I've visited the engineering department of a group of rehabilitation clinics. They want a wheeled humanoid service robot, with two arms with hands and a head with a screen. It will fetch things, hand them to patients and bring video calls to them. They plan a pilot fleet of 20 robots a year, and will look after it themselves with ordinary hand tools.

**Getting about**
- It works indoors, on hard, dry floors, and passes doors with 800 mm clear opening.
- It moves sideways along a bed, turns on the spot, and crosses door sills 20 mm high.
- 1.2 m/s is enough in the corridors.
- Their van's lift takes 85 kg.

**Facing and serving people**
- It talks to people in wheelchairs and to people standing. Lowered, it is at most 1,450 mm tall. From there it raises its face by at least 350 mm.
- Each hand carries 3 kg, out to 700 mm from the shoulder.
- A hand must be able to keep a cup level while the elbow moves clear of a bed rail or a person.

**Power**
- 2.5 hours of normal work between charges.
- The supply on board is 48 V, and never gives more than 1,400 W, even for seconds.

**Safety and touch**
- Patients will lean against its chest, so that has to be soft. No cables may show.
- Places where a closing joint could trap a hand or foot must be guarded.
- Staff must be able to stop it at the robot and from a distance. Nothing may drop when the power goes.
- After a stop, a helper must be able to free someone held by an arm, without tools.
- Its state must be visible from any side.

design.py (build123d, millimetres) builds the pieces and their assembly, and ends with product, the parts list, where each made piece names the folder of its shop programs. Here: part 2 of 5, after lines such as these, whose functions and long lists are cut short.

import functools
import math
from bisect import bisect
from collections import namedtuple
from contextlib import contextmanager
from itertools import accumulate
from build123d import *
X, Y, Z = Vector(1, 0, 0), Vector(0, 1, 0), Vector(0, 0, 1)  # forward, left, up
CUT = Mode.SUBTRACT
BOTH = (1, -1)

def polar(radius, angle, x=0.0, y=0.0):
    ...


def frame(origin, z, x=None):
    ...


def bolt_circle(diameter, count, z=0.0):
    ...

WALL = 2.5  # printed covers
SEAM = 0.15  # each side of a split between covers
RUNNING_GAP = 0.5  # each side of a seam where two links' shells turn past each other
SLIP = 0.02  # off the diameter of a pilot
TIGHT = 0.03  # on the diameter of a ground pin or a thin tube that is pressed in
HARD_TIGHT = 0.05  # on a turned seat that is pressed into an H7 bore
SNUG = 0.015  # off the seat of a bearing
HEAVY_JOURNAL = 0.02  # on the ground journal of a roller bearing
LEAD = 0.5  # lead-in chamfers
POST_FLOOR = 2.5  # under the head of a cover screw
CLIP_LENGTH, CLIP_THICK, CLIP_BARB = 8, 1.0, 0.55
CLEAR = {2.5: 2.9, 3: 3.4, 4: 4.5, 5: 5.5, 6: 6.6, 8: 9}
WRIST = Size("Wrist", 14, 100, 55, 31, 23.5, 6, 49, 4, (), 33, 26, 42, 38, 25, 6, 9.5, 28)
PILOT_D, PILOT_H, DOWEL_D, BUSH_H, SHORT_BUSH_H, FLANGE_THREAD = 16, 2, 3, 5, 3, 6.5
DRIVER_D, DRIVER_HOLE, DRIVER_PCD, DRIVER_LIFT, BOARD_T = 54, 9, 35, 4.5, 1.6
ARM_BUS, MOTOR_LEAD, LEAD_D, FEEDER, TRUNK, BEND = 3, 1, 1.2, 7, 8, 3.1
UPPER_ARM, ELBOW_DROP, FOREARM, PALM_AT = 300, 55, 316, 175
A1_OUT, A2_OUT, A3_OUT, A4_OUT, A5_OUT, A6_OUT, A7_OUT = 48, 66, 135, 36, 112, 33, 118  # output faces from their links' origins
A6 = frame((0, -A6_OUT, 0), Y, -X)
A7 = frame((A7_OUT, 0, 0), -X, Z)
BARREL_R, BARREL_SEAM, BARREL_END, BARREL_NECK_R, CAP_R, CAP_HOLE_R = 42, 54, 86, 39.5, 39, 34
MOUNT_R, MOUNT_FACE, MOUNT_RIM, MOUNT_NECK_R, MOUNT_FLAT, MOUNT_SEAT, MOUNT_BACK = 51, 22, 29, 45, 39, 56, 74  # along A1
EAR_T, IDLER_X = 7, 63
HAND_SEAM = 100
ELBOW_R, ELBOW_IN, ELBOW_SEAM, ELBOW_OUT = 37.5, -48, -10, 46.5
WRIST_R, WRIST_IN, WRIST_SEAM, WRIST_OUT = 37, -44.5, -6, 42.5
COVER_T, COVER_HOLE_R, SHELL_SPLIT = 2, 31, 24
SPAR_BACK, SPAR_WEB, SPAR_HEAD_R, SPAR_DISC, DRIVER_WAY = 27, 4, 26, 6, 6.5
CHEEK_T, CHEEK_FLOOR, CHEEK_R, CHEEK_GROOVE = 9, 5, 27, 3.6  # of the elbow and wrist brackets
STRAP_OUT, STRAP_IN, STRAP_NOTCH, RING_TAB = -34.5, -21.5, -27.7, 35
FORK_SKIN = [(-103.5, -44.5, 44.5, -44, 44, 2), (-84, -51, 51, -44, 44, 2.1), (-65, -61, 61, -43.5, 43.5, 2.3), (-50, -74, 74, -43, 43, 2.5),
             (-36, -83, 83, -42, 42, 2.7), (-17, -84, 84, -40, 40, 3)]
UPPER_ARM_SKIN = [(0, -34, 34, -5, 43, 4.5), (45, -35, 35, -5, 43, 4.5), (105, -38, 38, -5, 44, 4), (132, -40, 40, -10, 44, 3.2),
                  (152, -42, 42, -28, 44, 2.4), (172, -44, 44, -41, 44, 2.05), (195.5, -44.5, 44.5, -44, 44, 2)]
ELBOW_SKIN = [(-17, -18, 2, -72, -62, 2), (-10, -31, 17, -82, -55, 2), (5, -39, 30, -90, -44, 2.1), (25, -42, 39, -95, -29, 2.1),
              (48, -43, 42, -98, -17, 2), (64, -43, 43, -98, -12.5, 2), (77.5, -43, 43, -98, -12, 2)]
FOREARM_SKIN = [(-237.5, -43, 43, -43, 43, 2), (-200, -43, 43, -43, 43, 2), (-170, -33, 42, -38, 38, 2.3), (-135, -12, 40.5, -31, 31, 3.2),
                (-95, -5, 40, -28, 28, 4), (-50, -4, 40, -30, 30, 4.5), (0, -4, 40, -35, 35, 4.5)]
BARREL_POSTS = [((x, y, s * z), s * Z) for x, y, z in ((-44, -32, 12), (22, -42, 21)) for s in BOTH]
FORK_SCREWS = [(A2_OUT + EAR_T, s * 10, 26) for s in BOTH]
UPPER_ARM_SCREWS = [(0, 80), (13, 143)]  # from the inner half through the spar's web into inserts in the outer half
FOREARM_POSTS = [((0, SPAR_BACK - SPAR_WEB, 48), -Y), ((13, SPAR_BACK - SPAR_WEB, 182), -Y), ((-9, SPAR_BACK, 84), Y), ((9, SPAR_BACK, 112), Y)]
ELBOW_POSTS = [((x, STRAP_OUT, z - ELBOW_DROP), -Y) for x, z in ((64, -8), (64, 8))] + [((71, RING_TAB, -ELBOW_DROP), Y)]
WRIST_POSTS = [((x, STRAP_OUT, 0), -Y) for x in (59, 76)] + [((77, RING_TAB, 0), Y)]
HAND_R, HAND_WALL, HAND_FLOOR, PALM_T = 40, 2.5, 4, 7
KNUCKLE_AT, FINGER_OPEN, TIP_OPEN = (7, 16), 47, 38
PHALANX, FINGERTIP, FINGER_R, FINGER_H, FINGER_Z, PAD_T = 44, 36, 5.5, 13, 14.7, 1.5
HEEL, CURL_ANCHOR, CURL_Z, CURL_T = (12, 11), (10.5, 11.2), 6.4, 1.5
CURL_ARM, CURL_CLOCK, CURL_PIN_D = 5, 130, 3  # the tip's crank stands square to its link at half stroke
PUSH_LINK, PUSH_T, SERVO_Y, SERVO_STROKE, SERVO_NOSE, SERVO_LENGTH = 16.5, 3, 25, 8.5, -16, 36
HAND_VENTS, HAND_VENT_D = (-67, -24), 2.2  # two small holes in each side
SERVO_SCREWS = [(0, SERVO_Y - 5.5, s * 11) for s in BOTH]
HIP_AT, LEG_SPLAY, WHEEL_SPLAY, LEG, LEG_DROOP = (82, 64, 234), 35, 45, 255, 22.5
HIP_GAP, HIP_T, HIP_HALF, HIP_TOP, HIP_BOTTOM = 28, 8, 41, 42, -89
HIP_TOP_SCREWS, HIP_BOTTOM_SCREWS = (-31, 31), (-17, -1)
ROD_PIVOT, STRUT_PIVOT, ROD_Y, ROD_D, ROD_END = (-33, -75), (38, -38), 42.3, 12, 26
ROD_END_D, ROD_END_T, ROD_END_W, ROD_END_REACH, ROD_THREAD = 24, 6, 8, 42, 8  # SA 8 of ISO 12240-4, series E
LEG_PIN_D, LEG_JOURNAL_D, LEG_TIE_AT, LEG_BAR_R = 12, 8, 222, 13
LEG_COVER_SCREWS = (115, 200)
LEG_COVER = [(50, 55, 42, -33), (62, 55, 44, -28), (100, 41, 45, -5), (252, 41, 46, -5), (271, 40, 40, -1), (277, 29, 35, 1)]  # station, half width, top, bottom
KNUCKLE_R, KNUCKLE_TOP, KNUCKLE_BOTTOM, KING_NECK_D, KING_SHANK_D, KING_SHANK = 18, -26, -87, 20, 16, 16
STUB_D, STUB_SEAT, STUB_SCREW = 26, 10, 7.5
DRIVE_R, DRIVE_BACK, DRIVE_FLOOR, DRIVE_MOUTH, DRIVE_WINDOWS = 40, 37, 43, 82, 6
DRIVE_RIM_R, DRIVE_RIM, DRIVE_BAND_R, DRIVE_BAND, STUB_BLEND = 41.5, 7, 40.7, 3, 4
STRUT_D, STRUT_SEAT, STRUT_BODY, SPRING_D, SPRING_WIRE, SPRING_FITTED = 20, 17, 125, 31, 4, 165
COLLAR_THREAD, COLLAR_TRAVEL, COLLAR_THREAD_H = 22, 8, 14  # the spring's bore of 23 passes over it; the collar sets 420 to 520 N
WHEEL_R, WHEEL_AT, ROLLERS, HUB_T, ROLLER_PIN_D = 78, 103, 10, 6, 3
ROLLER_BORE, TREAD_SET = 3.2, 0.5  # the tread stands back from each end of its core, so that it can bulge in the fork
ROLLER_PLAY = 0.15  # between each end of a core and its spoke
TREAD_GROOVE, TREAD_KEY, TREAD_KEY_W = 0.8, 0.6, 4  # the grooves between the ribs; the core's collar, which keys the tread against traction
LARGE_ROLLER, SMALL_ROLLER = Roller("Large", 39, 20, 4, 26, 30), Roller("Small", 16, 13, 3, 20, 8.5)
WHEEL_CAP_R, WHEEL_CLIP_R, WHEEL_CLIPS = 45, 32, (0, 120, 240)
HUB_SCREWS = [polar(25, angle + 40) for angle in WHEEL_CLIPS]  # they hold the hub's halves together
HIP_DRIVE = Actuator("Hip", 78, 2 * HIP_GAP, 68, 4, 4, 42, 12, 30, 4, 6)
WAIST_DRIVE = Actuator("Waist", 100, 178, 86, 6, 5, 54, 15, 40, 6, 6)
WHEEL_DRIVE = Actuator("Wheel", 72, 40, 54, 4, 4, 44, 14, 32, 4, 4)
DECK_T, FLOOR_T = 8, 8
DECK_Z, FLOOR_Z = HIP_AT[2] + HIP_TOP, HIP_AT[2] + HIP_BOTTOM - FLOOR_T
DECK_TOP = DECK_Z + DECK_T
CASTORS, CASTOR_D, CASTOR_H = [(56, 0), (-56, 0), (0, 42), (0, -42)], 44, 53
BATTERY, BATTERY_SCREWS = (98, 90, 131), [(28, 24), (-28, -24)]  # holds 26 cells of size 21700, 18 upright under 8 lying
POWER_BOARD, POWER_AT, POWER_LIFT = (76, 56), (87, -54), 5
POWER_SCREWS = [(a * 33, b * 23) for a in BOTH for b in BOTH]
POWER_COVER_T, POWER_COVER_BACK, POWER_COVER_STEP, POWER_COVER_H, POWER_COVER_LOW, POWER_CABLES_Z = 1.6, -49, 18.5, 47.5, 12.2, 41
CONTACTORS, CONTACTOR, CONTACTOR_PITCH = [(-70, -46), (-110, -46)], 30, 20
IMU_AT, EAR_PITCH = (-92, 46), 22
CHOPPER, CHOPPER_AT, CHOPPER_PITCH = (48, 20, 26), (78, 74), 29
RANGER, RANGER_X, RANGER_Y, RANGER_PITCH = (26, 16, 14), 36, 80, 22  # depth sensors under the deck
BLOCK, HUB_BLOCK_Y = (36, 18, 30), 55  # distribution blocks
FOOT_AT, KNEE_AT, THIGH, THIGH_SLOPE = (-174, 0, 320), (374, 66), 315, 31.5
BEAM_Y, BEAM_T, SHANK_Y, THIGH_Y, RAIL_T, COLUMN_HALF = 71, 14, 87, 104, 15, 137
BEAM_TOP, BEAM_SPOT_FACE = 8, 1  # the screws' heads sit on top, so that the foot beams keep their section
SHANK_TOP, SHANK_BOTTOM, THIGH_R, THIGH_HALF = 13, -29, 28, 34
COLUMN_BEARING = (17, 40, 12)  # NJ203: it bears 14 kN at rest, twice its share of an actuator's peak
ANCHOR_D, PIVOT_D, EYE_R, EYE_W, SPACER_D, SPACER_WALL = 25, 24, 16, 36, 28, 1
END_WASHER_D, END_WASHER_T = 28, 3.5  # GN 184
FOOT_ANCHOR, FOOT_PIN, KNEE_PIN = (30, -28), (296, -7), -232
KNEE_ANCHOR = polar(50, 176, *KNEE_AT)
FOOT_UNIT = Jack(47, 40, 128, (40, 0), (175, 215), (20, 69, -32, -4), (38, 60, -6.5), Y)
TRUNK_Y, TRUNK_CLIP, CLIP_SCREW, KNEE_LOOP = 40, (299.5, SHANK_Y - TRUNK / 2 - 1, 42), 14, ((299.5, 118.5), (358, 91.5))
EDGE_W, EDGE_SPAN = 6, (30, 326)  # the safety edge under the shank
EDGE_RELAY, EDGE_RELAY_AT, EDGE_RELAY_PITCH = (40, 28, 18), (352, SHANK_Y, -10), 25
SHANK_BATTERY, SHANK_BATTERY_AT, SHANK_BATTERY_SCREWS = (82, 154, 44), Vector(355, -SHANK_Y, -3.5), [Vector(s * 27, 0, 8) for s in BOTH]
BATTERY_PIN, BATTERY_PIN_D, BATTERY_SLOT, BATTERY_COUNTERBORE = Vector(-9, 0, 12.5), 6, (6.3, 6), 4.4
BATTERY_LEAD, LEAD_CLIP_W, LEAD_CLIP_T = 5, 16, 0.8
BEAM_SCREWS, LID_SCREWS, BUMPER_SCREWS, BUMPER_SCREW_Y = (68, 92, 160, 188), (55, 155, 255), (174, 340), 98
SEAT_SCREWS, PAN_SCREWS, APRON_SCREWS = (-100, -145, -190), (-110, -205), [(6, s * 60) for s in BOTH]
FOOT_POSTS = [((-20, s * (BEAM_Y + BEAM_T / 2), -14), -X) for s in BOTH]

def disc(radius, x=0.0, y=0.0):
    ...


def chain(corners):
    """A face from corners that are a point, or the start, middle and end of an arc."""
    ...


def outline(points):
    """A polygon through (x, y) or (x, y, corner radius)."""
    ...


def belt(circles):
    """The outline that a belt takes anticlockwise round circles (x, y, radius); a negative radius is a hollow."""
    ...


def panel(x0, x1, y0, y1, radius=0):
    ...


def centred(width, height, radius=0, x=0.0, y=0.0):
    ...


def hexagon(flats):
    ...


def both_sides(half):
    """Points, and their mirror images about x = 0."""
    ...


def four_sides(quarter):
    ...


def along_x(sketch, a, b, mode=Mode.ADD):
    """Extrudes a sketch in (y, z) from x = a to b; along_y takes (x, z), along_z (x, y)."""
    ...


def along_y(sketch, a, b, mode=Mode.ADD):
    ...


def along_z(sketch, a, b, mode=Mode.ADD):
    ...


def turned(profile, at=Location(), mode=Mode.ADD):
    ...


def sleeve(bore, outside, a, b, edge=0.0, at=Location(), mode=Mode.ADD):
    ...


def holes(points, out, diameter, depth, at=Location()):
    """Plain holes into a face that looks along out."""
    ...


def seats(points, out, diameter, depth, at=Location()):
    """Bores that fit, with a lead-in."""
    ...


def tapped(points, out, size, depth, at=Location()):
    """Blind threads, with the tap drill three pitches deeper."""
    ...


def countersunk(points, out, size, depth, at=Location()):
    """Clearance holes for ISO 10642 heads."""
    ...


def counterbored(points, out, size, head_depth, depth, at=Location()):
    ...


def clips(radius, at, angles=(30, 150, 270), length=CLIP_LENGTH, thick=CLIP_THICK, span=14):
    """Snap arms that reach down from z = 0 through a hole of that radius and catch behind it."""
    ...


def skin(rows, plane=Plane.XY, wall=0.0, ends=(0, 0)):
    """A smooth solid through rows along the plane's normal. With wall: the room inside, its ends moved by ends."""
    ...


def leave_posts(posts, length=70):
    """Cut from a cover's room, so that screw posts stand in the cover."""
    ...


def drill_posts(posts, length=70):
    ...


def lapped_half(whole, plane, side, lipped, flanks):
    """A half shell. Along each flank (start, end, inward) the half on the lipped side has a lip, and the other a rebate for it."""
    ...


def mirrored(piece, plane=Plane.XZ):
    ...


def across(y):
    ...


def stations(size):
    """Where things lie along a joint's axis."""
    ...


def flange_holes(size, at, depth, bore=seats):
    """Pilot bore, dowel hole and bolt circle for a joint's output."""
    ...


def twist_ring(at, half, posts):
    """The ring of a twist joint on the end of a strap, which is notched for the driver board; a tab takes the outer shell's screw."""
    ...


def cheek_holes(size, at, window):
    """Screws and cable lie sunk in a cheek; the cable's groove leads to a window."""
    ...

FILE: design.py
def make_wrist_bracket():
    """From A6's output forward to the ring of A7."""
    end, half, root = A7_OUT - stations(WRIST).ring, 13, 10
    with BuildPart() as part:
        along_y(panel(root, end, -half, half), STRAP_OUT, STRAP_IN)
        along_y(belt([(0, 0, CHEEK_R - 4), (22, -half, 6), (16, 0, 15.5), (22, half, 6)]), -A6_OUT - CHEEK_T, STRAP_NOTCH - 1)
        along_y(disc(WRIST.od / 2 + 1), STRAP_NOTCH - 1, STRAP_IN, CUT)
        along_y(belt([(0, 0, WRIST.pcd / 2 - 2.5), (-30, 0, 45)]), -A6_OUT, STRAP_IN, CUT)
        twist_ring(A7, half, WRIST_POSTS)
        cheek_holes(WRIST, A6, [(27, 0), (46, 0)])
    return part.part


# ======== Arm shells
def drum(sketch, a, b, edge):
    """A barrel along y whose end at b is rounded."""
    with BuildPart() as part:
        along_y(sketch, a, b)
        fillet(part.faces().sort_by(Axis.Y)[0 if b < a else -1].edges(), edge)
    return part.part


@functools.cache
def barrel_shell():
    end, root = BARREL_SEAM - RUNNING_GAP, -A1_OUT - MOUNT_FACE + 2 * RUNNING_GAP
    with BuildPart() as room:
        along_x(disc(BARREL_R - WALL), -end, end)
        along_y(disc(BARREL_NECK_R - 2), root, 0)
        leave_posts(BARREL_POSTS)
    with BuildPart() as part:
        along_x(disc(BARREL_R), -end, end)
        along_y(disc(BARREL_NECK_R), root, 0)
        fillet(part.edges().filter_by(GeomType.BSPLINE), 8)
        add(room.part, mode=CUT)
        drill_posts(BARREL_POSTS)
    return part.part


def barrel_half(side):
    return lapped_half(barrel_shell(), Plane.XY, side, 1, [((4 - BARREL_SEAM, 0, 0), (BARREL_SEAM - 4, 0, 0), -Y)])


def make_barrel_upper_shell():
    return barrel_half(1)


def make_barrel_lower_shell():
    return barrel_half(-1)


def make_front_fork_shell():
    """Half of the shoulder's fork, with one end of the barrel."""
    start, seat = BARREL_SEAM + RUNNING_GAP, A2_OUT + EAR_T
    with BuildPart() as ear:
        along_x(disc(BARREL_R), 45, BARREL_END)
        fillet(ear.edges().filter_by(GeomType.CIRCLE).sort_by(Axis.X)[-1], 2.5)
    with BuildPart() as room:
        add(skin(FORK_SKIN, wall=WALL, ends=(-1, -WALL)))
        along_x(disc(BARREL_R - WALL), 44, BARREL_END)
        along_x(centred(200, 300), BARREL_END - CLIP_LENGTH, 100, CUT)
        along_x(disc(CAP_HOLE_R), seat, BARREL_END + 1)
        along_x(panel(-40, 40, 22, 45), seat, seat + POST_FLOOR, CUT)
        along_x(outline([(-17, 0), (-70, 0), (-70, -53.5), (-17, -45.8)]), -start + 1.5, start - 1.5, CUT)  # a shelf over the driver board
    with BuildPart() as part:
        add(skin(FORK_SKIN))
        add(ear.part)
        add(room.part, mode=CUT)
        along_x(disc(BARREL_R + 0.8), -start, start, CUT)
        along_x(outline([(0, 0), (-70, 0), (-70, -51), (-5, -41.5)]), -start + 4, start - 4, CUT)  # room for the barrel's neck
        split(bisect_by=Plane.YZ.offset(SEAM))
        holes(FORK_SCREWS, -X, CLEAR[3], POST_FLOOR)
    return part.part


def make_rear_fork_shell():
    return mirrored(make_front_fork_shell(), Plane.YZ)


def make_shoulder_cap():
    dish = [Vector(CAP_R - 1.5, 3.2), Vector(CAP_R / 2, 2.3), Vector(0, 2)]
    with BuildPart() as part:
        revolve(Plane.XZ * chain([[Vector(0, 0)], [Vector(CAP_R, 0)], [Vector(CAP_R, 2)], dish]), Axis.Z)
        clips(CAP_HOLE_R, Location())
    return part.part


def elbow_cover_outline(grow):
    return belt([(0, 0, 35 + grow), (23, 47, -15 + grow), (1, 56, 7 + grow), (-19, 56, 7 + grow)])


def wrist_cover_outline(grow):
    return belt([(0, 0, 35 + grow), (-85, 140, -120 + grow), (-119, 13, 7 + grow), (-119, -13, 7 + grow), (-85, -140, -120 + grow)])


def upper_arm_posts(out, hand=1):
    return [((hand * x, SPAR_BACK - SPAR_WEB * (out < 0), z), out * Y) for x, z in UPPER_ARM_SCREWS]


@functools.cache
def upper_arm_shell(hand):
    """Hand -1 is to be mirrored for the right arm, whose screws lie as the left's do."""
    wells, bosses = upper_arm_posts(-1, hand), upper_arm_posts(1, hand)
    with BuildPart() as room:
        add(skin(UPPER_ARM_SKIN, wall=WALL, ends=(-1, 1)))
        along_y(disc(ELBOW_R - WALL), ELBOW_SEAM - 1, ELBOW_OUT - CLIP_LENGTH)
        along_y(disc(ELBOW_R - 1), ELBOW_OUT - CLIP_LENGTH, ELBOW_OUT, CUT)
        along_y(disc(COVER_HOLE_R), 0, ELBOW_OUT + 1)
        along_y(panel(-4, 4, 0, 60, 3), 30, ELBOW_OUT + 1)  # cable way under the cover's tab
        leave_posts(wells + bosses)
    with BuildPart() as part:
        along_y(disc(ELBOW_R), ELBOW_SEAM - 0.1 + 2 * RUNNING_GAP, ELBOW_OUT)
        along_y(elbow_cover_outline(1.5), 30, ELBOW_OUT)
        add(skin(UPPER_ARM_SKIN))
        add(room.part, mode=CUT)
        drill_posts(wells)
        holes([point for point, _ in bosses], -Y, 4, 7)
    return part.part


def upper_arm_half(side, hand=1):
    return lapped_half(upper_arm_shell(hand), across(SHELL_SPLIT), side, 1, [((s * 20, SHELL_SPLIT, 25), (s * 20, SHELL_SPLIT, 192), -s * X) for s in BOTH])


def make_upper_arm_inner_shell():
    return upper_arm_half(-1)


def make_left_upper_arm_outer_shell():
    return upper_arm_half(1)


def make_right_upper_arm_outer_shell():
    return mirrored(upper_arm_half(1, hand=-1), Plane.YZ)


def joint_cover(sketch, face, turn):
    with BuildPart() as part:
        add(drum(sketch, face, face + COVER_T, 1.2))
        clips(COVER_HOLE_R, frame((0, face, 0), Y, turn), (60, 180, 300))
    return part.part


def make_left_elbow_cover():
    return joint_cover(elbow_cover_outline(0), ELBOW_OUT, Z)


def make_right_elbow_cover():
    return mirrored(make_left_elbow_cover(), Plane.YZ)


def make_wrist_cover():
    return joint_cover(wrist_cover_outline(0), WRIST_OUT, -X)


@functools.cache
def elbow_shell():
    def teardrop(inset):
        return belt([(0, 0, ELBOW_R - inset), (20, -ELBOW_DROP, 22 - inset)])

    with BuildPart() as room:
        add(skin(ELBOW_SKIN, Plane.YZ, WALL, (3, 1)))
        add(drum(teardrop(WALL), ELBOW_SEAM, ELBOW_IN + 2, 4))
        leave_posts(ELBOW_POSTS)
    with BuildPart() as part:
        add(skin(ELBOW_SKIN, Plane.YZ))
        add(drum(teardrop(0), ELBOW_SEAM + WALL, ELBOW_IN, 6))
        add(room.part, mode=CUT)
        along_y(disc(ELBOW_R + 0.8), ELBOW_SEAM - 0.1, 60, CUT)
        drill_posts(ELBOW_POSTS)
    return part.part


def elbow_half(side):
    flanks = [((start, ELBOW_SEAM, -ELBOW_DROP), (75, ELBOW_SEAM, -ELBOW_DROP), inward) for start, inward in ((15, Z), (48, -Z))]
    return lapped_half(elbow_shell(), across(ELBOW_SEAM), side, -1, flanks)


def make_left_elbow_inner_shell():
    return elbow_half(-1)


def make_left_elbow_outer_shell():
    return elbow_half(1)


def make_right_elbow_inner_shell():
    return mirrored(make_left_elbow_inner_shell())


def make_right_elbow_outer_shell():
    return mirrored(make_left_elbow_outer_shell())


@functools.cache
def forearm_shell():
    posts = [((-z, y, x), out) for (x, y, z), out in FOREARM_POSTS]
    with BuildPart() as room:
        add(skin(FOREARM_SKIN, Plane.YZ, WALL, (-1, 1)))
        along_y(disc(WRIST_R - WALL), WRIST_SEAM - 1, WRIST_OUT - CLIP_LENGTH)
        along_y(disc(WRIST_R - 1.5), WRIST_OUT - CLIP_LENGTH, WRIST_OUT, CUT)
        along_y(disc(COVER_HOLE_R), 0, WRIST_OUT + 1)
        along_y(panel(-70, 0, -4, 4, 3), 30, WRIST_OUT + 1)  # cable way under the cover
        leave_posts(posts)
    with BuildPart() as part:
        along_y(disc(WRIST_R), WRIST_SEAM + RUNNING_GAP, WRIST_OUT)
        along_y(wrist_cover_outline(1.2), 28, WRIST_OUT)
        add(skin(FOREARM_SKIN, Plane.YZ))
        add(room.part, mode=CUT)
        drill_posts(posts)
    return part.part


def forearm_half(side):
    return lapped_half(forearm_shell(), across(SHELL_SPLIT), side, 1, [((-234, SHELL_SPLIT, s * 20), (-25, SHELL_SPLIT, s * 20), -s * Z) for s in BOTH])


def make_forearm_inner_shell():
    return forearm_half(-1)


def make_forearm_outer_shell():
    return forearm_half(1)


@functools.cache
def wrist_shell():
    def cuff(inset, end):
        side = outline([(0, 0), (0, 36 - inset), (34, HAND_R - inset, 100), (end, HAND_R - inset), (end, 0)])
        return Solid.revolve(side, 360, Axis.X)

    with BuildPart() as room:
        add(cuff(WALL, HAND_SEAM + 1))
        along_z(panel(-50, WRIST_R + 3, 5, 50), -50, 50, CUT)
        add(drum(disc(WRIST_R - WALL), WRIST_SEAM + 1, WRIST_IN + 2, 4))
        leave_posts(WRIST_POSTS)
    with BuildPart() as part:
        add(cuff(0, HAND_SEAM - RUNNING_GAP))
        add(drum(disc(WRIST_R), -2, WRIST_IN, 6))
        along_z(panel(-50, WRIST_R + 1, WRIST_SEAM - RUNNING_GAP, 50), -50, 50, CUT)
        add(room.part, mode=CUT)
        drill_posts(WRIST_POSTS)
    return part.part


def wrist_half(side):
    y = WRIST_SEAM + 3
    return lapped_half(wrist_shell(), across(y), side, -1, [((WRIST_R + 6, y, 0), (HAND_SEAM - 3, y, 0), s * Z) for s in BOTH])


def make_wrist_inner_shell():
    return wrist_half(-1)


def make_wrist_outer_shell():
    return wrist_half(1)


# ======== Hands
def make_hand_body():
    """A cup on A7's output; z runs back from its floor, as in the joint."""
    rim, skirt, bore = A7_OUT - PALM_AT, A7_OUT - HAND_SEAM - RUNNING_GAP, HAND_R - HAND_WALL
    with BuildPart() as part:
        turned([(PILOT_D / 2, 0, LEAD), (bore, 0), (bore, skirt), (HAND_R, skirt, LEAD), (HAND_R, rim, LEAD), (bore, rim, LEAD), (bore, rim + PALM_T),
                (bore - 0.8, rim + PALM_T), (bore - 0.8, -HAND_FLOOR), (PILOT_D / 2, -HAND_FLOOR)])
        flange_holes(WRIST, Location(), HAND_FLOOR)
        for s in BOTH:
            holes([(s * HAND_R, 0, rim + PALM_T / 2)], s * X, CLEAR[3], 4)
            holes([(0, s * HAND_R, rim - x) for x in HAND_VENTS], s * Y, HAND_VENT_D, 4)
    return part.part


def make_palm():
    """Closes the hand; a bar down the middle, and four knuckle lugs to each side."""
    reach, top, gap = KNUCKLE_AT[1] + 7, 2 * KNUCKLE_AT[0], FINGER_Z + FINGER_H / 2 + 0.1
    quarter = [(4, 3, 2.1), (reach, 3), (reach, CURL_Z - 0.1), (4, CURL_Z - 0.1, 2.1), (4, gap, 2.1), (reach, gap), (reach, 26), (4, 26, 2.1), (4, 36, 2)]
    with BuildPart() as part:
        along_x(outline(four_sides(quarter)), 0, top)
        along_z(outline([(0, -reach), (top, -reach, 6.5), (top, reach, 6.5), (0, reach)]), -40, 40, Mode.INTERSECT)
        along_x(disc(HAND_R - HAND_WALL - 0.05), -PALM_T, 0)
        for s in BOTH:
            along_x(centred(15.5, 5.6, 2.1, s * 27.2), -PALM_T, 0, CUT)
            holes([(KNUCKLE_AT[0], s * KNUCKLE_AT[1], 26)], Z, 3, 52)
            holes([(CURL_ANCHOR[0], s * CURL_ANCHOR[1], 26)], Z, CURL_PIN_D, 52)
            countersunk([(x, s * y, z) for x, y, z in SERVO_SCREWS], X, 3, PALM_T)
            tapped([(-PALM_T / 2, 0, s * (HAND_R - HAND_WALL))], s * Z, 3, 7)
    return part.part


def make_finger():
    """The first phalanx: a heel for the push link, a tongue for the fingertip."""
    with BuildPart() as part:
        along_z(belt([(0, 0, FINGER_R), (PHALANX, 0, FINGER_R), (21, FINGER_R + 4, -4), (*HEEL, 4)]), -FINGER_H / 2, FINGER_H / 2)
        for s in BOTH:
            along_z(panel(PHALANX - 8.5, PHALANX + 8, -8, 8), s * 2.9, s * FINGER_H / 2, CUT)
        holes([(0, 0, FINGER_H / 2), (PHALANX, 0, FINGER_H / 2)], Z, 3.05, FINGER_H)
        holes([(*HEEL, FINGER_H / 2)], Z, 3, FINGER_H)
    return part.part


def make_fingertip():
    with BuildPart() as part:
        along_z(belt([(0, 0, FINGER_R), (FINGERTIP - 1, 1 - FINGER_R, 1), (FINGERTIP - 3, 1, 3), (*polar(CURL_ARM, CURL_CLOCK), 3.4)]), -FINGER_H / 2, FINGER_H / 2)
        along_y(panel(-10, 8, -3, 3, 2.6), -9, 9, CUT)
        holes([(0, 0, FINGER_H / 2)], Z, 3, FINGER_H)
        holes([(*polar(CURL_ARM, CURL_CLOCK), FINGER_H / 2)], Z, CURL_PIN_D, FINGER_H)
    return part.part


def make_finger_pad():
    with BuildPart() as part:
        along_z(centred(25, FINGER_H - 1, 1), 0, PAD_T)
    return part.part


def link(length, radius, thick, bore):
    with BuildPart() as part:
        along_z(belt([(0, 0, radius), (length, 0, radius)]), 0, thick)
        holes([(0, 0, thick), (length, 0, thick)], Z, bore, thick)
    return part.part


def curl_pin():
    return polar(CURL_ARM, TIP_OPEN + CURL_CLOCK, *polar(PHALANX, FINGER_OPEN, *KNUCKLE_AT))


def heel_pin():
    return polar(HEEL[1], FINGER_OPEN + 90, *polar(HEEL[0], FINGER_OPEN, *KNUCKLE_AT))


def servo_pin():
    x, y = heel_pin()
    return x - math.sqrt(PUSH_LINK ** 2 - (y - SERVO_Y) ** 2), SERVO_Y


def make_curl_link():
    return link(math.dist(CURL_ANCHOR, curl_pin()), 3.2, CURL_T, CURL_PIN_D + 0.05)


def make_curl_pin():
    """Its grooved end is pressed into the fingertip; its head keeps the curl link on the plain neck."""
    neck, ridge = CURL_PIN_D / 2, (CURL_PIN_D + TIGHT) / 2
    with BuildPart() as part:
        turned([(0, -1.8), (2.6, -1.8, 1.2), (2.6, 0), (neck, 0), (neck, 1.7), (ridge, 1.9), (ridge, 5, 0.2), (0, 5)])
    return part.part


def make_push_link():
    return link(PUSH_LINK, 3.5, PUSH_T, 3.05)


def make_finger_servo_case():  # its posts stand on the back of the palm
    with BuildPart() as part:
        along_x(centred(15, 30, 3), SERVO_NOSE - SERVO_LENGTH, SERVO_NOSE)
        for _, y, z in SERVO_SCREWS:
            along_x(disc(3.5, y - SERVO_Y, z), SERVO_NOSE - 4, -PALM_T)
            holes([(-PALM_T, y - SERVO_Y, z)], X, 3, 7)
        holes([(SERVO_NOSE, 0, 0)], X, 5.1, 14)
        holes([(SERVO_NOSE - 14, 0, 0)], X, 9.1, 4 + SERVO_STROKE)
    return part.part


def make_finger_servo_rod():
    eye, nut = servo_pin()[0], SERVO_NOSE - 18 - SERVO_STROKE
    with BuildPart() as part:
        along_x(disc(4.5), nut, nut + 4)
        along_x(disc(2.5), nut, eye - 4)
        along_z(belt([(eye, 0, 2.8), (eye - 6, 2.8, 0), (eye - 6, -2.8, 0)]), -2.6, 2.6)
        along_z(panel(eye - 4, eye + 4, -4, 4), -PUSH_T / 2 - 0.1, PUSH_T / 2 + 0.1, CUT)
        holes([(eye, 0, 3)], Z, 3, 6)
    return part.part


# ======== Bought rotary actuators
def pilot(unit):
    return unit.flange // 3


def make_actuator_case(unit, twin=False):
    """Its back is at z = 0; a twin has an output flange and a bolt circle at each end."""
    bore, middle = unit.flange / 2 + 0.05, unit.length / 2
    with BuildPart() as part:
        turned([(bore, 0), (unit.d / 2, 0, 1), (unit.d / 2, unit.length, 1), (bore, unit.length), (bore, middle + 3), (bore + 3, middle), (bore, middle - 3)])
        holes(bolt_circle(unit.pcd, unit.count), -Z, unit.screw, 2.5 * unit.screw)
        if twin:
            holes(bolt_circle(unit.pcd, unit.count, unit.length), Z, unit.screw, 2.5 * unit.screw)
    return part.part

def make_actuator_output(unit, twin=False):
    radius, middle, front, back = unit.flange / 2, unit.length / 2, unit.length + unit.proud, -unit.proud if twin else 1
    spigot = (pilot(unit) - SLIP) / 2
    rear = [(4, back - PILOT_H), (spigot, back - PILOT_H, LEAD), (spigot, back)] if twin else [(4, back)]
    with BuildPart() as part:
        turned([*rear, (radius, back), (radius, middle - 3), (radius + 3, middle), (radius, middle + 3), (radius, front), (spigot, front),
                (spigot, front + PILOT_H, LEAD), (4, front + PILOT_H)])
        holes(bolt_circle(unit.out_pcd, unit.out_count, front), Z, unit.out_screw, 2.5 * unit.out_screw)
        if twin:
            holes(bolt_circle(unit.out_pcd, unit.out_count, back), -Z, unit.out_screw, 2.5 * unit.out_screw)
    return part.part


# ======== Legs
def make_hip_plate():
    """Both plates of a hip are alike; y = 0 is the plate's middle."""
    side = HIP_T / 2
    with BuildPart() as part:
        along_y(outline([(-HIP_HALF, HIP_TOP, 2), (-HIP_HALF, -55, 10), (-43, -65, 10), (-43, HIP_BOTTOM, 6), (5, HIP_BOTTOM, 2), (12, -52, 12),
                         (48, -49, 10), (48, -31, 9), (HIP_HALF, -22, 10), (HIP_HALF, HIP_TOP, 2)]), -side, side)
        holes([(0, side, 0)], Y, HIP_DRIVE.flange + 2, HIP_T)
        holes([(x, side, z) for x, z, _ in bolt_circle(HIP_DRIVE.pcd, HIP_DRIVE.count)], Y, CLEAR[HIP_DRIVE.screw], HIP_T)
        holes([(x, side, HIP_TOP - 5) for x in (-22.5, -7.5, 7.5, 22.5)], Y, CLEAR[4], HIP_T)
        seats([(x, side, z) for x, z in (ROD_PIVOT, STRUT_PIVOT)], Y, LEG_PIN_D, HIP_T)
        tapped([(x, 0, HIP_TOP) for x in HIP_TOP_SCREWS], Z, 4, 9.5)
        tapped([(x, 0, HIP_BOTTOM) for x in HIP_BOTTOM_SCREWS], -Z, 4, 9.5)
    return part.part


def make_leg_bar():
    """One side of the upper arm, cranked round the hip plate."""
    inner, outer, cheek = HIP_GAP, HIP_GAP + HIP_T, HIP_GAP + HIP_DRIVE.proud
    with BuildPart() as part:
        along_y(belt([(0, 0, 23), (70, -LEG_BAR_R - 40, -40), (LEG, 0, LEG_BAR_R), (70, LEG_BAR_R + 40, -40)]), inner, cheek + 6)
        along_y(panel(-30, 66, -30, 30), inner, cheek, CUT)
        along_y(panel(75, LEG + 20, -30, 30), outer, cheek + 6, CUT)
        seats([(0, cheek, 0)], -Y, pilot(HIP_DRIVE), 6)
        countersunk([(x, cheek + 6, z) for x, z, _ in bolt_circle(HIP_DRIVE.out_pcd, HIP_DRIVE.out_count)], Y, HIP_DRIVE.out_screw, 6)
        countersunk([(LEG_TIE_AT, outer, 0)], Y, 5, HIP_T)
        seats([(LEG, outer, 0)], Y, LEG_JOURNAL_D + 2, HIP_T)
        holes([(x, inner + HIP_T / 2, LEG_BAR_R) for x in LEG_COVER_SCREWS], Z, CLEAR[3], 2 * LEG_BAR_R)
    return part.part


def make_leg_tie():
    with BuildPart() as part:
        turned([(0, -HIP_GAP), (8, -HIP_GAP, LEAD), (8, HIP_GAP, LEAD), (0, HIP_GAP)])
        for s in BOTH:
            tapped([(0, 0, s * HIP_GAP)], s * Z, 5, 10)
    return part.part


def make_strut_pin():
    radius, end = (LEG_PIN_D + TIGHT) / 2, HIP_GAP + HIP_T
    with BuildPart() as part:
        turned([(0, -end), (radius, -end, LEAD), (radius, end, LEAD), (0, end)])
    return part.part


def journalled(shoulder, end):
    middle, journal = (LEG_PIN_D + TIGHT) / 2, (LEG_JOURNAL_D - 0.04) / 2
    turned([(0, -end), (journal, -end, 0.3), (journal, -shoulder), (middle, -shoulder, LEAD), (middle, shoulder, LEAD), (journal, shoulder), (journal, end, 0.3), (0, end)])


def make_knuckle_pin():
    with BuildPart() as part:
        journalled(HIP_GAP - 0.15, HIP_GAP + HIP_T)
    return part.part


def rod_shaft_end():
    return ROD_Y + ROD_END_W / 2 + 0.1


def make_rod_shaft():
    with BuildPart() as part:
        journalled(ROD_Y - ROD_END_W / 2 - 0.1, rod_shaft_end())
        for s in BOTH:
            tapped([(0, 0, s * rod_shaft_end())], s * Z, 5, 9.5)
    return part.part


def make_leg_bush():
    with BuildPart() as part:
        sleeve(LEG_JOURNAL_D, LEG_JOURNAL_D + 2 + TIGHT, 0, HIP_T, 0.3)
    return part.part


def make_tie_rod():
    with BuildPart() as part:
        turned([(0, ROD_END), (ROD_D / 2, ROD_END, 1), (ROD_D / 2, LEG - ROD_END, 1), (0, LEG - ROD_END)])
        tapped([(0, 0, ROD_END)], -Z, ROD_THREAD, ROD_END_REACH - ROD_END + 3)
        tapped([(0, 0, LEG - ROD_END)], Z, ROD_THREAD, ROD_END_REACH - ROD_END + 3)
    return part.part


def make_rod_end():
    with BuildPart() as part:
        sleeve(LEG_JOURNAL_D + 1, ROD_END_D, -ROD_END_T / 2, ROD_END_T / 2, LEAD, frame((0, 0, 0), Y))
        sleeve(LEG_JOURNAL_D, 10.2, -ROD_END_W / 2, ROD_END_W / 2, 0.3, frame((0, 0, 0), Y))
        turned([(0, 9), (ROD_THREAD / 2, 9, 1.5), (ROD_THREAD / 2, ROD_END_REACH, 0.8), (0, ROD_END_REACH)])
    return part.part


def make_lock_nut():
    with BuildPart() as part:
        along_z(hexagon(13) - disc(ROD_THREAD / 2), 0, 4)
    return part.part


def knuckle_at():
    return polar(LEG, -LEG_DROOP)


def axle(side):
    """The wheel's axis in the knuckle; z outward, x down."""
    return Pos(0, 0, WHEEL_R - HIP_AT[2] - knuckle_at()[1]) * Rot(0, 0, side * (WHEEL_SPLAY - LEG_SPLAY)) * frame((0, 0, 0), X, -Z)


def make_knuckle(side):
    x, z = ROD_PIVOT
    with BuildPart() as part:
        along_z(belt([(0, 0, KNUCKLE_R), (-17, 22, -9), (x - 10, 13, 0), (x - 10, -13, 0), (-17, -22, -9)]), KNUCKLE_BOTTOM, z + 10)
        along_z(disc(KNUCKLE_R), KNUCKLE_BOTTOM, KNUCKLE_TOP)
        along_z(panel(x - 20, -KNUCKLE_R - 0.5, -6.1, 6.1, 4.2), KNUCKLE_BOTTOM, z + 10, CUT)
        seats([(x, 13, z)], Y, LEG_PIN_D, 26)
        seats([(0, 0, KNUCKLE_TOP)], Z, KING_SHANK_D, KING_SHANK + 0.5)
        counterbored([(0, 0, KNUCKLE_BOTTOM)], -Z, 6, 7, 50)
        holes([(0, 0, KNUCKLE_R + 1)], Z, STUB_D, KNUCKLE_R + 1 - STUB_SEAT, axle(side))
        counterbored([(0, s * STUB_SCREW, -KNUCKLE_R - 1) for s in BOTH], -Z, 5, 10, 30, axle(side))
    return part.part


def make_king_pin():
    shank, neck, foot = (KING_SHANK_D - SLIP) / 2, KING_NECK_D / 2, KNUCKLE_TOP - KING_SHANK
    with BuildPart() as part:
        turned([(0, foot), (shank, foot, LEAD), (shank, KNUCKLE_TOP), (neck, KNUCKLE_TOP), (neck, -15), (13.5, -11.5), (13.5, 11, 1), (0, 11)])
        for s in BOTH:
            along_z(centred(30, 6, y=s * 13.5), -16, 11, CUT)
        holes([(0, 14, 0)], Y, LEG_PIN_D, 28)
        tapped([(0, 0, foot)], -Z, 6, 14)
    return part.part


def make_drive_housing():
    """The bright, windowed cup round the wheel's gearmotor."""
    stub, bore, rim = (STUB_D - SLIP) / 2, WHEEL_DRIVE.d / 2 + 0.1, DRIVE_MOUTH - DRIVE_RIM
    band = rim - DRIVE_BAND
    with BuildPart() as part:
        turned([(0, STUB_SEAT), (stub, STUB_SEAT, LEAD), (stub, DRIVE_BACK, STUB_BLEND), (DRIVE_R, DRIVE_BACK, 2), (DRIVE_R, band), (DRIVE_BAND_R, band), (DRIVE_BAND_R, rim),
                (DRIVE_RIM_R, rim, LEAD), (DRIVE_RIM_R, DRIVE_MOUTH, 1), (bore, DRIVE_MOUTH, LEAD), (bore, DRIVE_FLOOR), (0, DRIVE_FLOOR)])
        for k in range(DRIVE_WINDOWS):
            window = Rot(0, 0, (k + 0.5) * 360 / DRIVE_WINDOWS) * (Plane.YZ.offset(30) * centred(20, 24, 3.5, y=DRIVE_FLOOR + 16))
            extrude(window, 12, dir=polar(1, (k + 0.5) * 360 / DRIVE_WINDOWS), mode=CUT)
        tapped([(0, s * STUB_SCREW, STUB_SEAT) for s in BOTH], -Z, 5, 12.5)
        holes(bolt_circle(WHEEL_DRIVE.pcd, WHEEL_DRIVE.count, DRIVE_BACK), -Z, CLEAR[WHEEL_DRIVE.screw], DRIVE_FLOOR - DRIVE_BACK)
        holes([(-24, 0, DRIVE_BACK)], -Z, 9, DRIVE_FLOOR - DRIVE_BACK)  # cable
    return part.part


def strut_foot():
    return tuple(a + b for a, b in zip(knuckle_at(), ROD_PIVOT))


def make_strut_body():
    radius, seat = STRUT_D / 2, SPRING_D / 2 + 1
    with BuildPart() as part:
        sleeve(LEG_PIN_D + 0.1, 19, -HIP_GAP + 0.15, HIP_GAP - 0.15, at=frame((0, 0, 0), Y))
        turned([(0, 7), (6, 7), (6, STRUT_SEAT - 3), (seat, STRUT_SEAT - 3), (seat, STRUT_SEAT), (radius, STRUT_SEAT), (radius, STRUT_BODY, 1),
                (4.05, STRUT_BODY), (4.05, STRUT_BODY - 18), (8.05, STRUT_BODY - 18), (8.05, 42), (0, 42)])
    return part.part


def make_strut_rod():
    eye, start = math.dist(STRUT_PIVOT, strut_foot()), STRUT_SEAT + SPRING_FITTED - COLLAR_TRAVEL
    end = start + COLLAR_THREAD_H
    with BuildPart() as part:
        sleeve(LEG_PIN_D + 0.1, 18, -5.95, 5.95, 1, frame((0, 0, eye), Y))
        turned([(0, 65.5), (8, 65.5), (8, 72), (4, 72), (4, start), (COLLAR_THREAD / 2, start), (COLLAR_THREAD / 2, end), (5.5, end + 1.5), (5.5, eye - 7), (0, eye - 7)])
    return part.part


def make_spring_collar():
    """Passes over the rod's eye, and sets the spring's preload."""
    with BuildPart() as part:
        sleeve(COLLAR_THREAD, SPRING_D + 2, 0, 4, LEAD)
    return part.part


def make_strut_spring():
    with BuildPart() as part:
        sleeve(SPRING_D - 2 * SPRING_WIRE, SPRING_D, 0, SPRING_FITTED)
    return part.part


def make_leg_cover():
    def hull(rows, inset):
        sections = []
        for x, half, top, bottom in rows:
            side = [(half - inset, bottom - inset), (half - inset, top - 11 - inset * 0.4, 8), (half - 12 - inset * 0.4, top - inset, 8)]
            sections.append(Plane.YZ.offset(x - inset * (x in (rows[0][0], rows[-2][0], rows[-1][0]))) * outline(both_sides(side)).outer_wire())
        return Solid.make_loft(sections, ruled=True)

    start, half = LEG_COVER[0][:2]
    bosses = [((x, s * (HIP_GAP + HIP_T / 2), LEG_BAR_R), Z) for x in LEG_COVER_SCREWS for s in BOTH]
    with BuildPart() as room:
        add(hull(LEG_COVER, WALL))
        leave_posts(bosses)
    with BuildPart() as part:
        add(hull(LEG_COVER, 0))
        add(room.part, mode=CUT)
        for s in BOTH:
            along_y(outline([(start, -33), (start, 27), (-30, 27, 18), (-30, -33, 28)]), s * (half - WALL), s * half)
        holes([point for point, _ in bosses], -Z, 2.3, 14)
    return part.part


# ======== Omni wheels
def roller_circle(roller):
    return WHEEL_R - roller.d / 2


def make_omni_wheel_hub():
    """One of two like halves; forked spokes trap the rollers' pins, which centre and clock one half on the other."""
    step = 360 / ROLLERS

    def turn(points, angle):
        return [(*polar(p[1], angle + 90, *polar(p[0], angle)), p[2]) for p in points]

    def notch(roller, tip):
        floor, side = WHEEL_R - roller.d - 0.6, roller.length / 2 + ROLLER_PLAY
        return [(tip, -side, 1), (floor, -side, 2.1), (floor, side, 2.1), (tip, side, 1)]

    with BuildPart() as part:
        along_z(outline([p for k in range(ROLLERS) for p in turn(notch(SMALL_ROLLER, 74), k * step) + turn(notch(LARGE_ROLLER, 73.5), (k + 0.5) * step)]), 0, HUB_T)
        for roller, start in ((SMALL_ROLLER, 0), (LARGE_ROLLER, step / 2)):
            groove = belt([(roller_circle(roller), s * (roller.pin / 2 + 0.05), ROLLER_PIN_D / 2 + 0.05) for s in BOTH])
            extrude([Rot(0, 0, start + k * step) * groove for k in range(ROLLERS)], ROLLER_PIN_D / 2, dir=Z, mode=CUT)
        for reach, depth in ((-0.05, HUB_T), (1.5, ROLLER_PIN_D / 2)):  # slots for the cap's clips, and ledges for their barbs
            extrude([Rot(0, 0, angle) * panel(WHEEL_CLIP_R - 5, WHEEL_CLIP_R + reach, -6.5, 6.5, 2.1) for angle in WHEEL_CLIPS], depth, dir=Z, mode=CUT)
        holes([(0, 0, 0)], -Z, pilot(WHEEL_DRIVE), HUB_T)
        holes(bolt_circle(WHEEL_DRIVE.out_pcd, WHEEL_DRIVE.out_count), -Z, CLEAR[WHEEL_DRIVE.out_screw], HUB_T)
        for s, diameter in zip(BOTH, (CLEAR[3], 3)):
            holes([(x, s * y, 0) for x, y in HUB_SCREWS], -Z, diameter, HUB_T)
    return part.part


def core_collar(roller):
    seat, half = roller.core / 2, TREAD_KEY_W / 2
    return [(seat, -half), (seat + TREAD_KEY, -half), (seat + TREAD_KEY, half), (seat, half)]


def make_omni_roller(roller):
    """A hard, ribbed tread whose crown follows the wheel's circle. The small one sinks 0.25 (7%) parked, and 0.4 (12%) under half the robot."""
    length = roller.length - 2 * TREAD_SET
    pitch, bore, tread = length / roller.ribs, roller.core / 2, []

    def crown(z, below=0.0):
        return math.sqrt(WHEEL_R ** 2 - z ** 2) - roller_circle(roller) - below, z

    for k in range(1, roller.ribs):
        z = k * pitch - length / 2
        tread += [crown(z - TREAD_GROOVE / 2), crown(z - TREAD_GROOVE / 4, TREAD_GROOVE), crown(z + TREAD_GROOVE / 4, TREAD_GROOVE), crown(z + TREAD_GROOVE / 2)]
    with BuildPart() as part:
        turned([(bore, -length / 2), (*crown(-length / 2), 0.3), *tread, (*crown(length / 2), 0.3), (bore, length / 2), *core_collar(roller)[::-1]])
    return part.part


def make_roller_core(roller):  # carries the tread, and turns greased on its pin
    with BuildPart() as part:
        turned([(ROLLER_BORE / 2, -roller.length / 2), (roller.core / 2, -roller.length / 2, 0.2), *core_collar(roller),
                (roller.core / 2, roller.length / 2, 0.2), (ROLLER_BORE / 2, roller.length / 2)])
    return part.part


def make_wheel_cap():
    rim, crown, petals, sunk = 15, 22, 5, 1.2

    def dome(drop):
        arc = [Vector(WHEEL_CAP_R, rim + 2.5 - drop), Vector(WHEEL_CAP_R / 2, crown - 1.1 - drop), Vector(0, crown - drop)]
        return Solid.revolve(Plane.XZ * chain([[Vector(0, rim)], [Vector(WHEEL_CAP_R, rim)], arc]), 360, Axis.Z)

    flank = [(15, 4), (29, 13), (46, 16)]
    petal = chain([[Vector(x, -y) for x, y in flank], [Vector(x, y) for x, y in flank[::-1]], [Vector(15, 4), Vector(13.3, 0), Vector(15, -4)]])
    with BuildPart() as recesses:
        extrude([Rot(0, 0, 360 * (k + 0.5) / petals) * Pos(0, 0, rim + 0.5) * petal for k in range(petals)], 10, dir=Z)
        add(dome(sunk), mode=CUT)
    with BuildPart() as part:
        add(dome(0))
        add(recesses.part, mode=CUT)
        sleeve(2 * WHEEL_CLIP_R + 4, 2 * WHEEL_CLIP_R + 8, HUB_T, rim)
        clips(WHEEL_CLIP_R, Pos(0, 0, rim), WHEEL_CLIPS, rim - ROLLER_PIN_D / 2, 2.5)
    return part.part


# ======== Hub
def hips():
    """Each leg's frame, and the side to which its wheel is turned."""
    return [(Pos(a * HIP_AT[0], b * HIP_AT[1], HIP_AT[2]) * Rot(0, 0, b * (90 - a * (90 - LEG_SPLAY))), a * b) for a in BOTH for b in BOTH]


def hip_screws(stations_along, z):
    spots = [(hip * Pos(x, s * (HIP_GAP + HIP_T / 2))).position for hip, _ in hips() for x in stations_along for s in BOTH]
    return [(p.X, p.Y, z) for p in spots]


def beam_screws(z):
    return [(FOOT_AT[0] + x, s * (BEAM_Y + BEAM_T / 2), z) for x in BEAM_SCREWS for s in BOTH]


def ears(at, z, pitch=EAR_PITCH, angle=0):
    return [(*polar(s * pitch, angle, *at), z) for s in BOTH]


def deck_units():
    """What is screwed on to the deck: piece, place, pitch of its ears, and turn."""
    return [*(("Contactor", at, CONTACTOR_PITCH, 90) for at in CONTACTORS), ("Inertial sensor", IMU_AT, EAR_PITCH, 0), ("Brake chopper", CHOPPER_AT, CHOPPER_PITCH, 0)]


def rangers():
    """One looks out over each leg, and one to each side; z down, y outward."""
    return [hip * frame((RANGER_X, 0, HIP_TOP), -Z, Y) for hip, _ in hips()] + [Rot(0, 0, s * 90) * frame((RANGER_Y, 0, DECK_Z), -Z, Y) for s in BOTH]


def make_floor_plate():
    with BuildPart() as part:
        along_z(outline(four_sides([(71, 12.5, 7), (109.5, 39.5, 2), (68.5, 97.5, 2), (25, 67.5, 10)])), 0, FLOOR_T)
        holes(hip_screws(HIP_BOTTOM_SCREWS, 0) + [(x, y, 0) for x, y in BATTERY_SCREWS], -Z, CLEAR[4], FLOOR_T)
        holes([(x, y, 0) for x, y in CASTORS], -Z, 8, FLOOR_T)
        holes([ear for s in BOTH for ear in ears((0, s * HUB_BLOCK_Y), 0)], -Z, 3, FLOOR_T)
    return part.part


def make_deck():
    front = [(40, -88, 20), (96, -121, 8), (132, -66, 10), (132, 66, 10), (96, 121, 8), (40, 88, 20)]
    with BuildPart() as part:
        along_z(outline(both_sides(front)), 0, DECK_T)
        along_z(panel(-150, -85, -20, 20, 10), 0, DECK_T, CUT)  # the foot actuator's rod
        along_z(panel(-56, 0, 13, 64, 7), 0, DECK_T, CUT)  # its motor
        along_z(centred(BATTERY[0] + 2, BATTERY[1] + 10, 14), 0, DECK_T, CUT)
        for at in rangers():
            holes(ears((0, 0), 0, RANGER_PITCH), Z, 3, DECK_T, Pos(0, 0, -DECK_Z) * at)
        countersunk(hip_screws(HIP_TOP_SCREWS, DECK_T), Z, 4, DECK_T)
        holes(beam_screws(DECK_T), Z, 6, DECK_T)
        holes([(POWER_AT[0] + x, POWER_AT[1] + y, DECK_T) for x, y in POWER_SCREWS], Z, 3, DECK_T)
        holes([ear for _, at, pitch, angle in deck_units() for ear in ears(at, DECK_T, pitch, angle)], Z, 3, DECK_T)
        for s in BOTH:
            along_z(centred(36, 35, 7, y=s * 50), 0, DECK_T, CUT)  # leg cables
            along_z(outline([(-140, s * 57), (-125, s * 70), (-115, s * 70, 7), (-115, s * 100), (-140, s * 100)]), 0, DECK_T, CUT)  # the foot beam's lobe
    return part.part


def make_castor_fork():
    axle_z = CASTOR_D / 2 - CASTOR_H
    with BuildPart() as part:
        turned([(0, -7), (17, -7, 1), (17, 0, 1), (4, 0), (4, FLOOR_T - 0.5, LEAD), (0, FLOOR_T - 0.5)])
        for s in BOTH:
            along_y(belt([(-5, axle_z, 6), (11, -6, 0), (-11, -6, 0)]), s * 10.2, s * 12.2)
        along_y(disc(3, -5, axle_z), -13, 13)
    return part.part


def make_castor_wheel():
    with BuildPart() as part:
        turned([(3.05, -10), (CASTOR_D / 2, -10, 2.5), (CASTOR_D / 2, 10, 2.5), (3.05, 10)], frame((-5, 0, CASTOR_D / 2 - CASTOR_H), Y))
    return part.part


def make_battery():
    with BuildPart() as part:
        along_z(centred(*BATTERY[:2], 12), 0, BATTERY[2])
        holes([(x, y, 0) for x, y in BATTERY_SCREWS], -Z, 4, 10)
    return part.part


def eared_box(width, depth, height, pitch, ear=2):
    """A bought box with a screw ear at each end."""
    with BuildPart() as part:
        along_z(centred(width, depth, 3), 0, height)
        along_z(centred(2 * pitch + 8, 12, 3), 0, ear)
        holes([(s * pitch, 0, 0) for s in BOTH], -Z, CLEAR[3], ear)
    return part.part


def make_contactor():
    return eared_box(CONTACTOR, CONTACTOR, CONTACTOR, CONTACTOR_PITCH)


def make_brake_chopper():  # the deck takes its heat
    return eared_box(*CHOPPER, CHOPPER_PITCH)


def make_depth_sensor():
    with BuildPart() as part:
        add(eared_box(*RANGER, RANGER_PITCH))
        along_y(centred(16, 7, 3, y=RANGER[2] / 2), RANGER[1] / 2 - 0.5, RANGER[1], CUT)
    return part.part


def make_inertial_sensor():
    return eared_box(32, 28, 12, EAR_PITCH)


def make_distribution_block():
    return eared_box(*BLOCK, EAR_PITCH)


def make_power_board():
    with BuildPart() as part:
        along_z(centred(*POWER_BOARD, 3), 0, BOARD_T)
        holes([(x, y, 0) for x, y in POWER_SCREWS], -Z, 3.2, BOARD_T)
    return part.part


def power_cover_posts():
    return [((x, y, POWER_LIFT + BOARD_T), Z) for x, y in POWER_SCREWS[::3]]


def make_power_cover():  # keeps fingers and spills off the power board; the cables leave by a slot under its roof
    def hood(inset):
        front, half = (size / 2 + 0.6 + POWER_COVER_T - inset for size in POWER_BOARD)
        back, riser, high, low = POWER_COVER_BACK + inset, POWER_COVER_STEP - inset, POWER_COVER_H - inset, POWER_COVER_LOW - inset
        along_y(outline([(back, 0.3), (front, 0.3), (front, low, 3 - inset), (riser, low, 1 + inset), (riser, high, 3 - inset), (back, high, 2 - inset)]), -half, half)

    with BuildPart() as room:
        hood(POWER_COVER_T)
        leave_posts(power_cover_posts())
    with BuildPart() as part:
        hood(0)
        add(room.part, mode=CUT)
        along_x(panel(-18, 28, POWER_CABLES_Z - 5.5, POWER_CABLES_Z + 4.4, 2), POWER_COVER_BACK, POWER_COVER_BACK + POWER_COVER_T, CUT)
        drill_posts(power_cover_posts())
    return part.part


def make_board_spacer():
    with BuildPart() as part:
        sleeve(3.2, 6, 0, POWER_LIFT)
    return part.part


# ======== Column frame
def anchor_seats(points, face, thick):
    """Through a left rail, so that the shaft can be pushed out and the actuator changed."""
    seats([(x, face, z) for x, z in points], -Y, ANCHOR_D, thick)
    holes([(x, face + thick, z) for x, z in points], Y, END_WASHER_D + 0.5, END_WASHER_T)


def bearing_seat(face):
    seats([(0, face, 0)], -Y, COLUMN_BEARING[1] - SNUG, COLUMN_BEARING[2])
    holes([(0, face, 0)], -Y, COLUMN_BEARING[1] - 6, RAIL_T)


def make_left_foot_beam():
    base = DECK_TOP - FOOT_AT[2]
    with BuildPart() as part:
        along_y(outline([(-20, 20, 19), (-20, -28, 6), (14, -44, 12), (45, -44, 8), (52, base, 8), (197, base), (197, BEAM_TOP, 6), (30, BEAM_TOP, 12), (16, 20, 12)]),
                BEAM_Y, BEAM_Y + BEAM_T)
        seats([(0, BEAM_Y, 0)], -Y, PIVOT_D, BEAM_T)
        anchor_seats([FOOT_ANCHOR], BEAM_Y, BEAM_T)
        counterbored([(x, BEAM_Y + BEAM_T / 2, BEAM_TOP) for x in BEAM_SCREWS], Z, 6, BEAM_SPOT_FACE, BEAM_TOP - base)
        tapped([FOOT_POSTS[0][0]], -X, 3, 7)
    return part.part


def make_right_foot_beam():
    return mirrored(make_left_foot_beam())


def shank_rail():
    knee_x, outer = KNEE_AT[0], SHANK_Y + RAIL_T
    with BuildPart() as part:
        along_y(belt([(0, 0, 26), (30, SHANK_BOTTOM + 10, 10), (knee_x + 12, SHANK_BOTTOM + 6, 6), (knee_x + 16, SHANK_TOP - 4, 4), (knee_x - 12, SHANK_TOP + 15, -15),
                      (*KNEE_AT, 20), (*KNEE_ANCHOR, 18), (286, SHANK_TOP + 14, -14), (34, SHANK_TOP + 14, -14)]), SHANK_Y, outer)
        along_y(panel(45, 270, SHANK_BOTTOM + 11, SHANK_TOP - 11, 7), outer - 9, outer, CUT)
        bearing_seat(SHANK_Y)
        seats([(KNEE_AT[0], SHANK_Y, KNEE_AT[1])], -Y, PIVOT_D, RAIL_T)
        anchor_seats([FOOT_PIN, KNEE_ANCHOR], SHANK_Y, RAIL_T)
        tapped([(x, SHANK_Y + RAIL_T / 2, SHANK_TOP) for x in LID_SCREWS], Z, 3, 7)
        tapped([(x, BUMPER_SCREW_Y, SHANK_BOTTOM) for x in BUMPER_SCREWS], -Z, 3, 7)
    return part.part


def make_left_shank_rail():
    """It also carries the trunk's clip, the safety edge's relay and the battery's pin."""
    with BuildPart() as part:
        add(shank_rail())
        holes([(TRUNK_CLIP[0] + CLIP_SCREW, SHANK_Y, TRUNK_CLIP[2])], -Y, 4, RAIL_T)
        holes(ears((0, 0), 0, EDGE_RELAY_PITCH), Z, 3, RAIL_T, frame(EDGE_RELAY_AT, -Y, X))
        key_hole(FOOT_UNIT, SHANK_AT.inverse() * FOOT_JACK, 8.5)
        seats([battery_pin_at(0)], -Y, BATTERY_PIN_D, RAIL_T)
    return part.part


def make_right_shank_rail():
    with BuildPart() as part:
        add(mirrored(shank_rail()))
        counterbored(shank_battery_screws(RAIL_T), -Y, 4, BATTERY_COUNTERBORE, RAIL_T)
    return part.part


def battery_pin_at(out):
    """So far out from the rail's inner face."""
    return SHANK_BATTERY_AT + BATTERY_PIN + Y * (2 * SHANK_Y + out)


def shank_battery_screws(out):
    return [SHANK_BATTERY_AT + point - Y * out for point in SHANK_BATTERY_SCREWS]


def make_shank_battery():
    """The origin is the middle of its right end. It slides in from the front, and a slot in its left end takes the pin."""
    (depth, length, height), (x, _, z), half = SHANK_BATTERY, BATTERY_PIN, BATTERY_SLOT[0] / 2
    flank = [(-depth / 2, half + 1), (3 - depth / 2, half), (x + half, half, 2)]
    with BuildPart() as part:
        along_y(centred(depth, height, 2), 0, length)
        along_y(outline([(a, z + s * b, *r) for s in BOTH for a, b, *r in flank[::s]]), length - BATTERY_SLOT[1], length, CUT)
        holes(SHANK_BATTERY_SCREWS, -Y, 4, 10)
    return part.part


def make_battery_lead_clip():
    radius = BATTERY_LEAD / 2
    with BuildPart() as part:
        along_z(centred(LEAD_CLIP_W, LEAD_CLIP_W, 2), radius, radius + LEAD_CLIP_T)
        along_x(outline(both_sides([(radius + LEAD_CLIP_T, -radius - LEAD_CLIP_T, radius), (radius + LEAD_CLIP_T, radius)])), -4, 4)
        along_x(disc(radius), -4, 4, CUT)
        along_x(panel(0, BATTERY_LEAD, -1, radius), -4, 4, CUT)  # the lead is pushed in from the side
    return part.part


def make_trunk_clip():
    radius = TRUNK / 2 + 1
    with BuildPart() as part:
        sleeve(TRUNK, 2 * radius, -6, 6)
        along_y(panel(-1, CLIP_SCREW + 5, -6, 6, 2), radius - 1, radius)
        holes([(CLIP_SCREW, radius, 0)], Y, CLEAR[4], 1)
    return part.part


def make_safety_edge():
    """Under both rails and across the nose: it meets whatever lies under the shank before the frame does."""
    rear, front = EDGE_SPAN
    with BuildPart() as part:
        along_z(panel(rear, front, -SHANK_Y - EDGE_W, SHANK_Y + EDGE_W, 2), SHANK_BOTTOM - EDGE_W, SHANK_BOTTOM)
        along_z(panel(0, front - EDGE_W, -SHANK_Y, SHANK_Y, 2), SHANK_BOTTOM - EDGE_W, SHANK_BOTTOM, CUT)
    return part.part


def make_edge_relay():
    return eared_box(*EDGE_RELAY, EDGE_RELAY_PITCH)


def make_thigh_rail():
    outer = THIGH_Y + RAIL_T
    with BuildPart() as part:
        along_y(belt([(0, 0, THIGH_R), (-THIGH, 0, THIGH_R)]), THIGH_Y, outer)
        along_y(panel(-210, -38, -17, 17, 7), outer - 10, outer, CUT)
        bearing_seat(THIGH_Y)
        anchor_seats([(KNEE_PIN, 0)], THIGH_Y, RAIL_T)
        seats([(-THIGH, THIGH_Y, 0)], -Y, pilot(WAIST_DRIVE), RAIL_T)
        countersunk([(x - THIGH, outer, z) for x, z, _ in bolt_circle(WAIST_DRIVE.out_pcd, WAIST_DRIVE.out_count)], Y, WAIST_DRIVE.out_screw, RAIL_T)
        holes([(x, THIGH_Y, 0) for x in SEAT_SCREWS], -Y, CLEAR[4], RAIL_T)
        for s in BOTH:
            tapped([(x, THIGH_Y + RAIL_T / 2, s * THIGH_R) for x in PAN_SCREWS], s * Z, 3, 7)
    return part.part


def make_anchor_shaft(half_span, thick):
    """Ties two rails together, and carries an actuator's eye."""
    end, radius = half_span + thick - END_WASHER_T, (ANCHOR_D - SLIP) / 2
    with BuildPart() as part:
        turned([(0, -end), (radius, -end, 1), (radius, end, 1), (0, end)])
        for s in BOTH:
            tapped([(0, 0, s * end)], s * Z, 5, 14)
    return part.part


def make_pivot_shaft(inner, outer):
    """Pressed into the inner rails; its ends run in the outer rails' bearings."""
    end, seat, grip = outer + COLUMN_BEARING[2], (COLUMN_BEARING[0] + HEAVY_JOURNAL) / 2, (PIVOT_D + HARD_TIGHT) / 2
    half = [(PIVOT_D / 2 + 1.5, inner, 0.3), (grip, inner), (grip, outer, LEAD), (seat, outer), (seat, end, 1), (0, end)]
    with BuildPart() as part:
        turned([(p[0], -p[1], *p[2:]) for p in reversed(half)] + half)
    return part.part


def make_end_washer():
    with BuildPart() as part:
        along_z(disc(END_WASHER_D / 2), -END_WASHER_T, 0)
        countersunk([(0, 0, 0)], Z, 5, END_WASHER_T)
    return part.part


def make_eye_spacer(half_span):
    with BuildPart() as part:
        sleeve(SPACER_D - 2 * SPACER_WALL, SPACER_D, EYE_W / 2 + 0.15, half_span - 0.15)
    return part.part
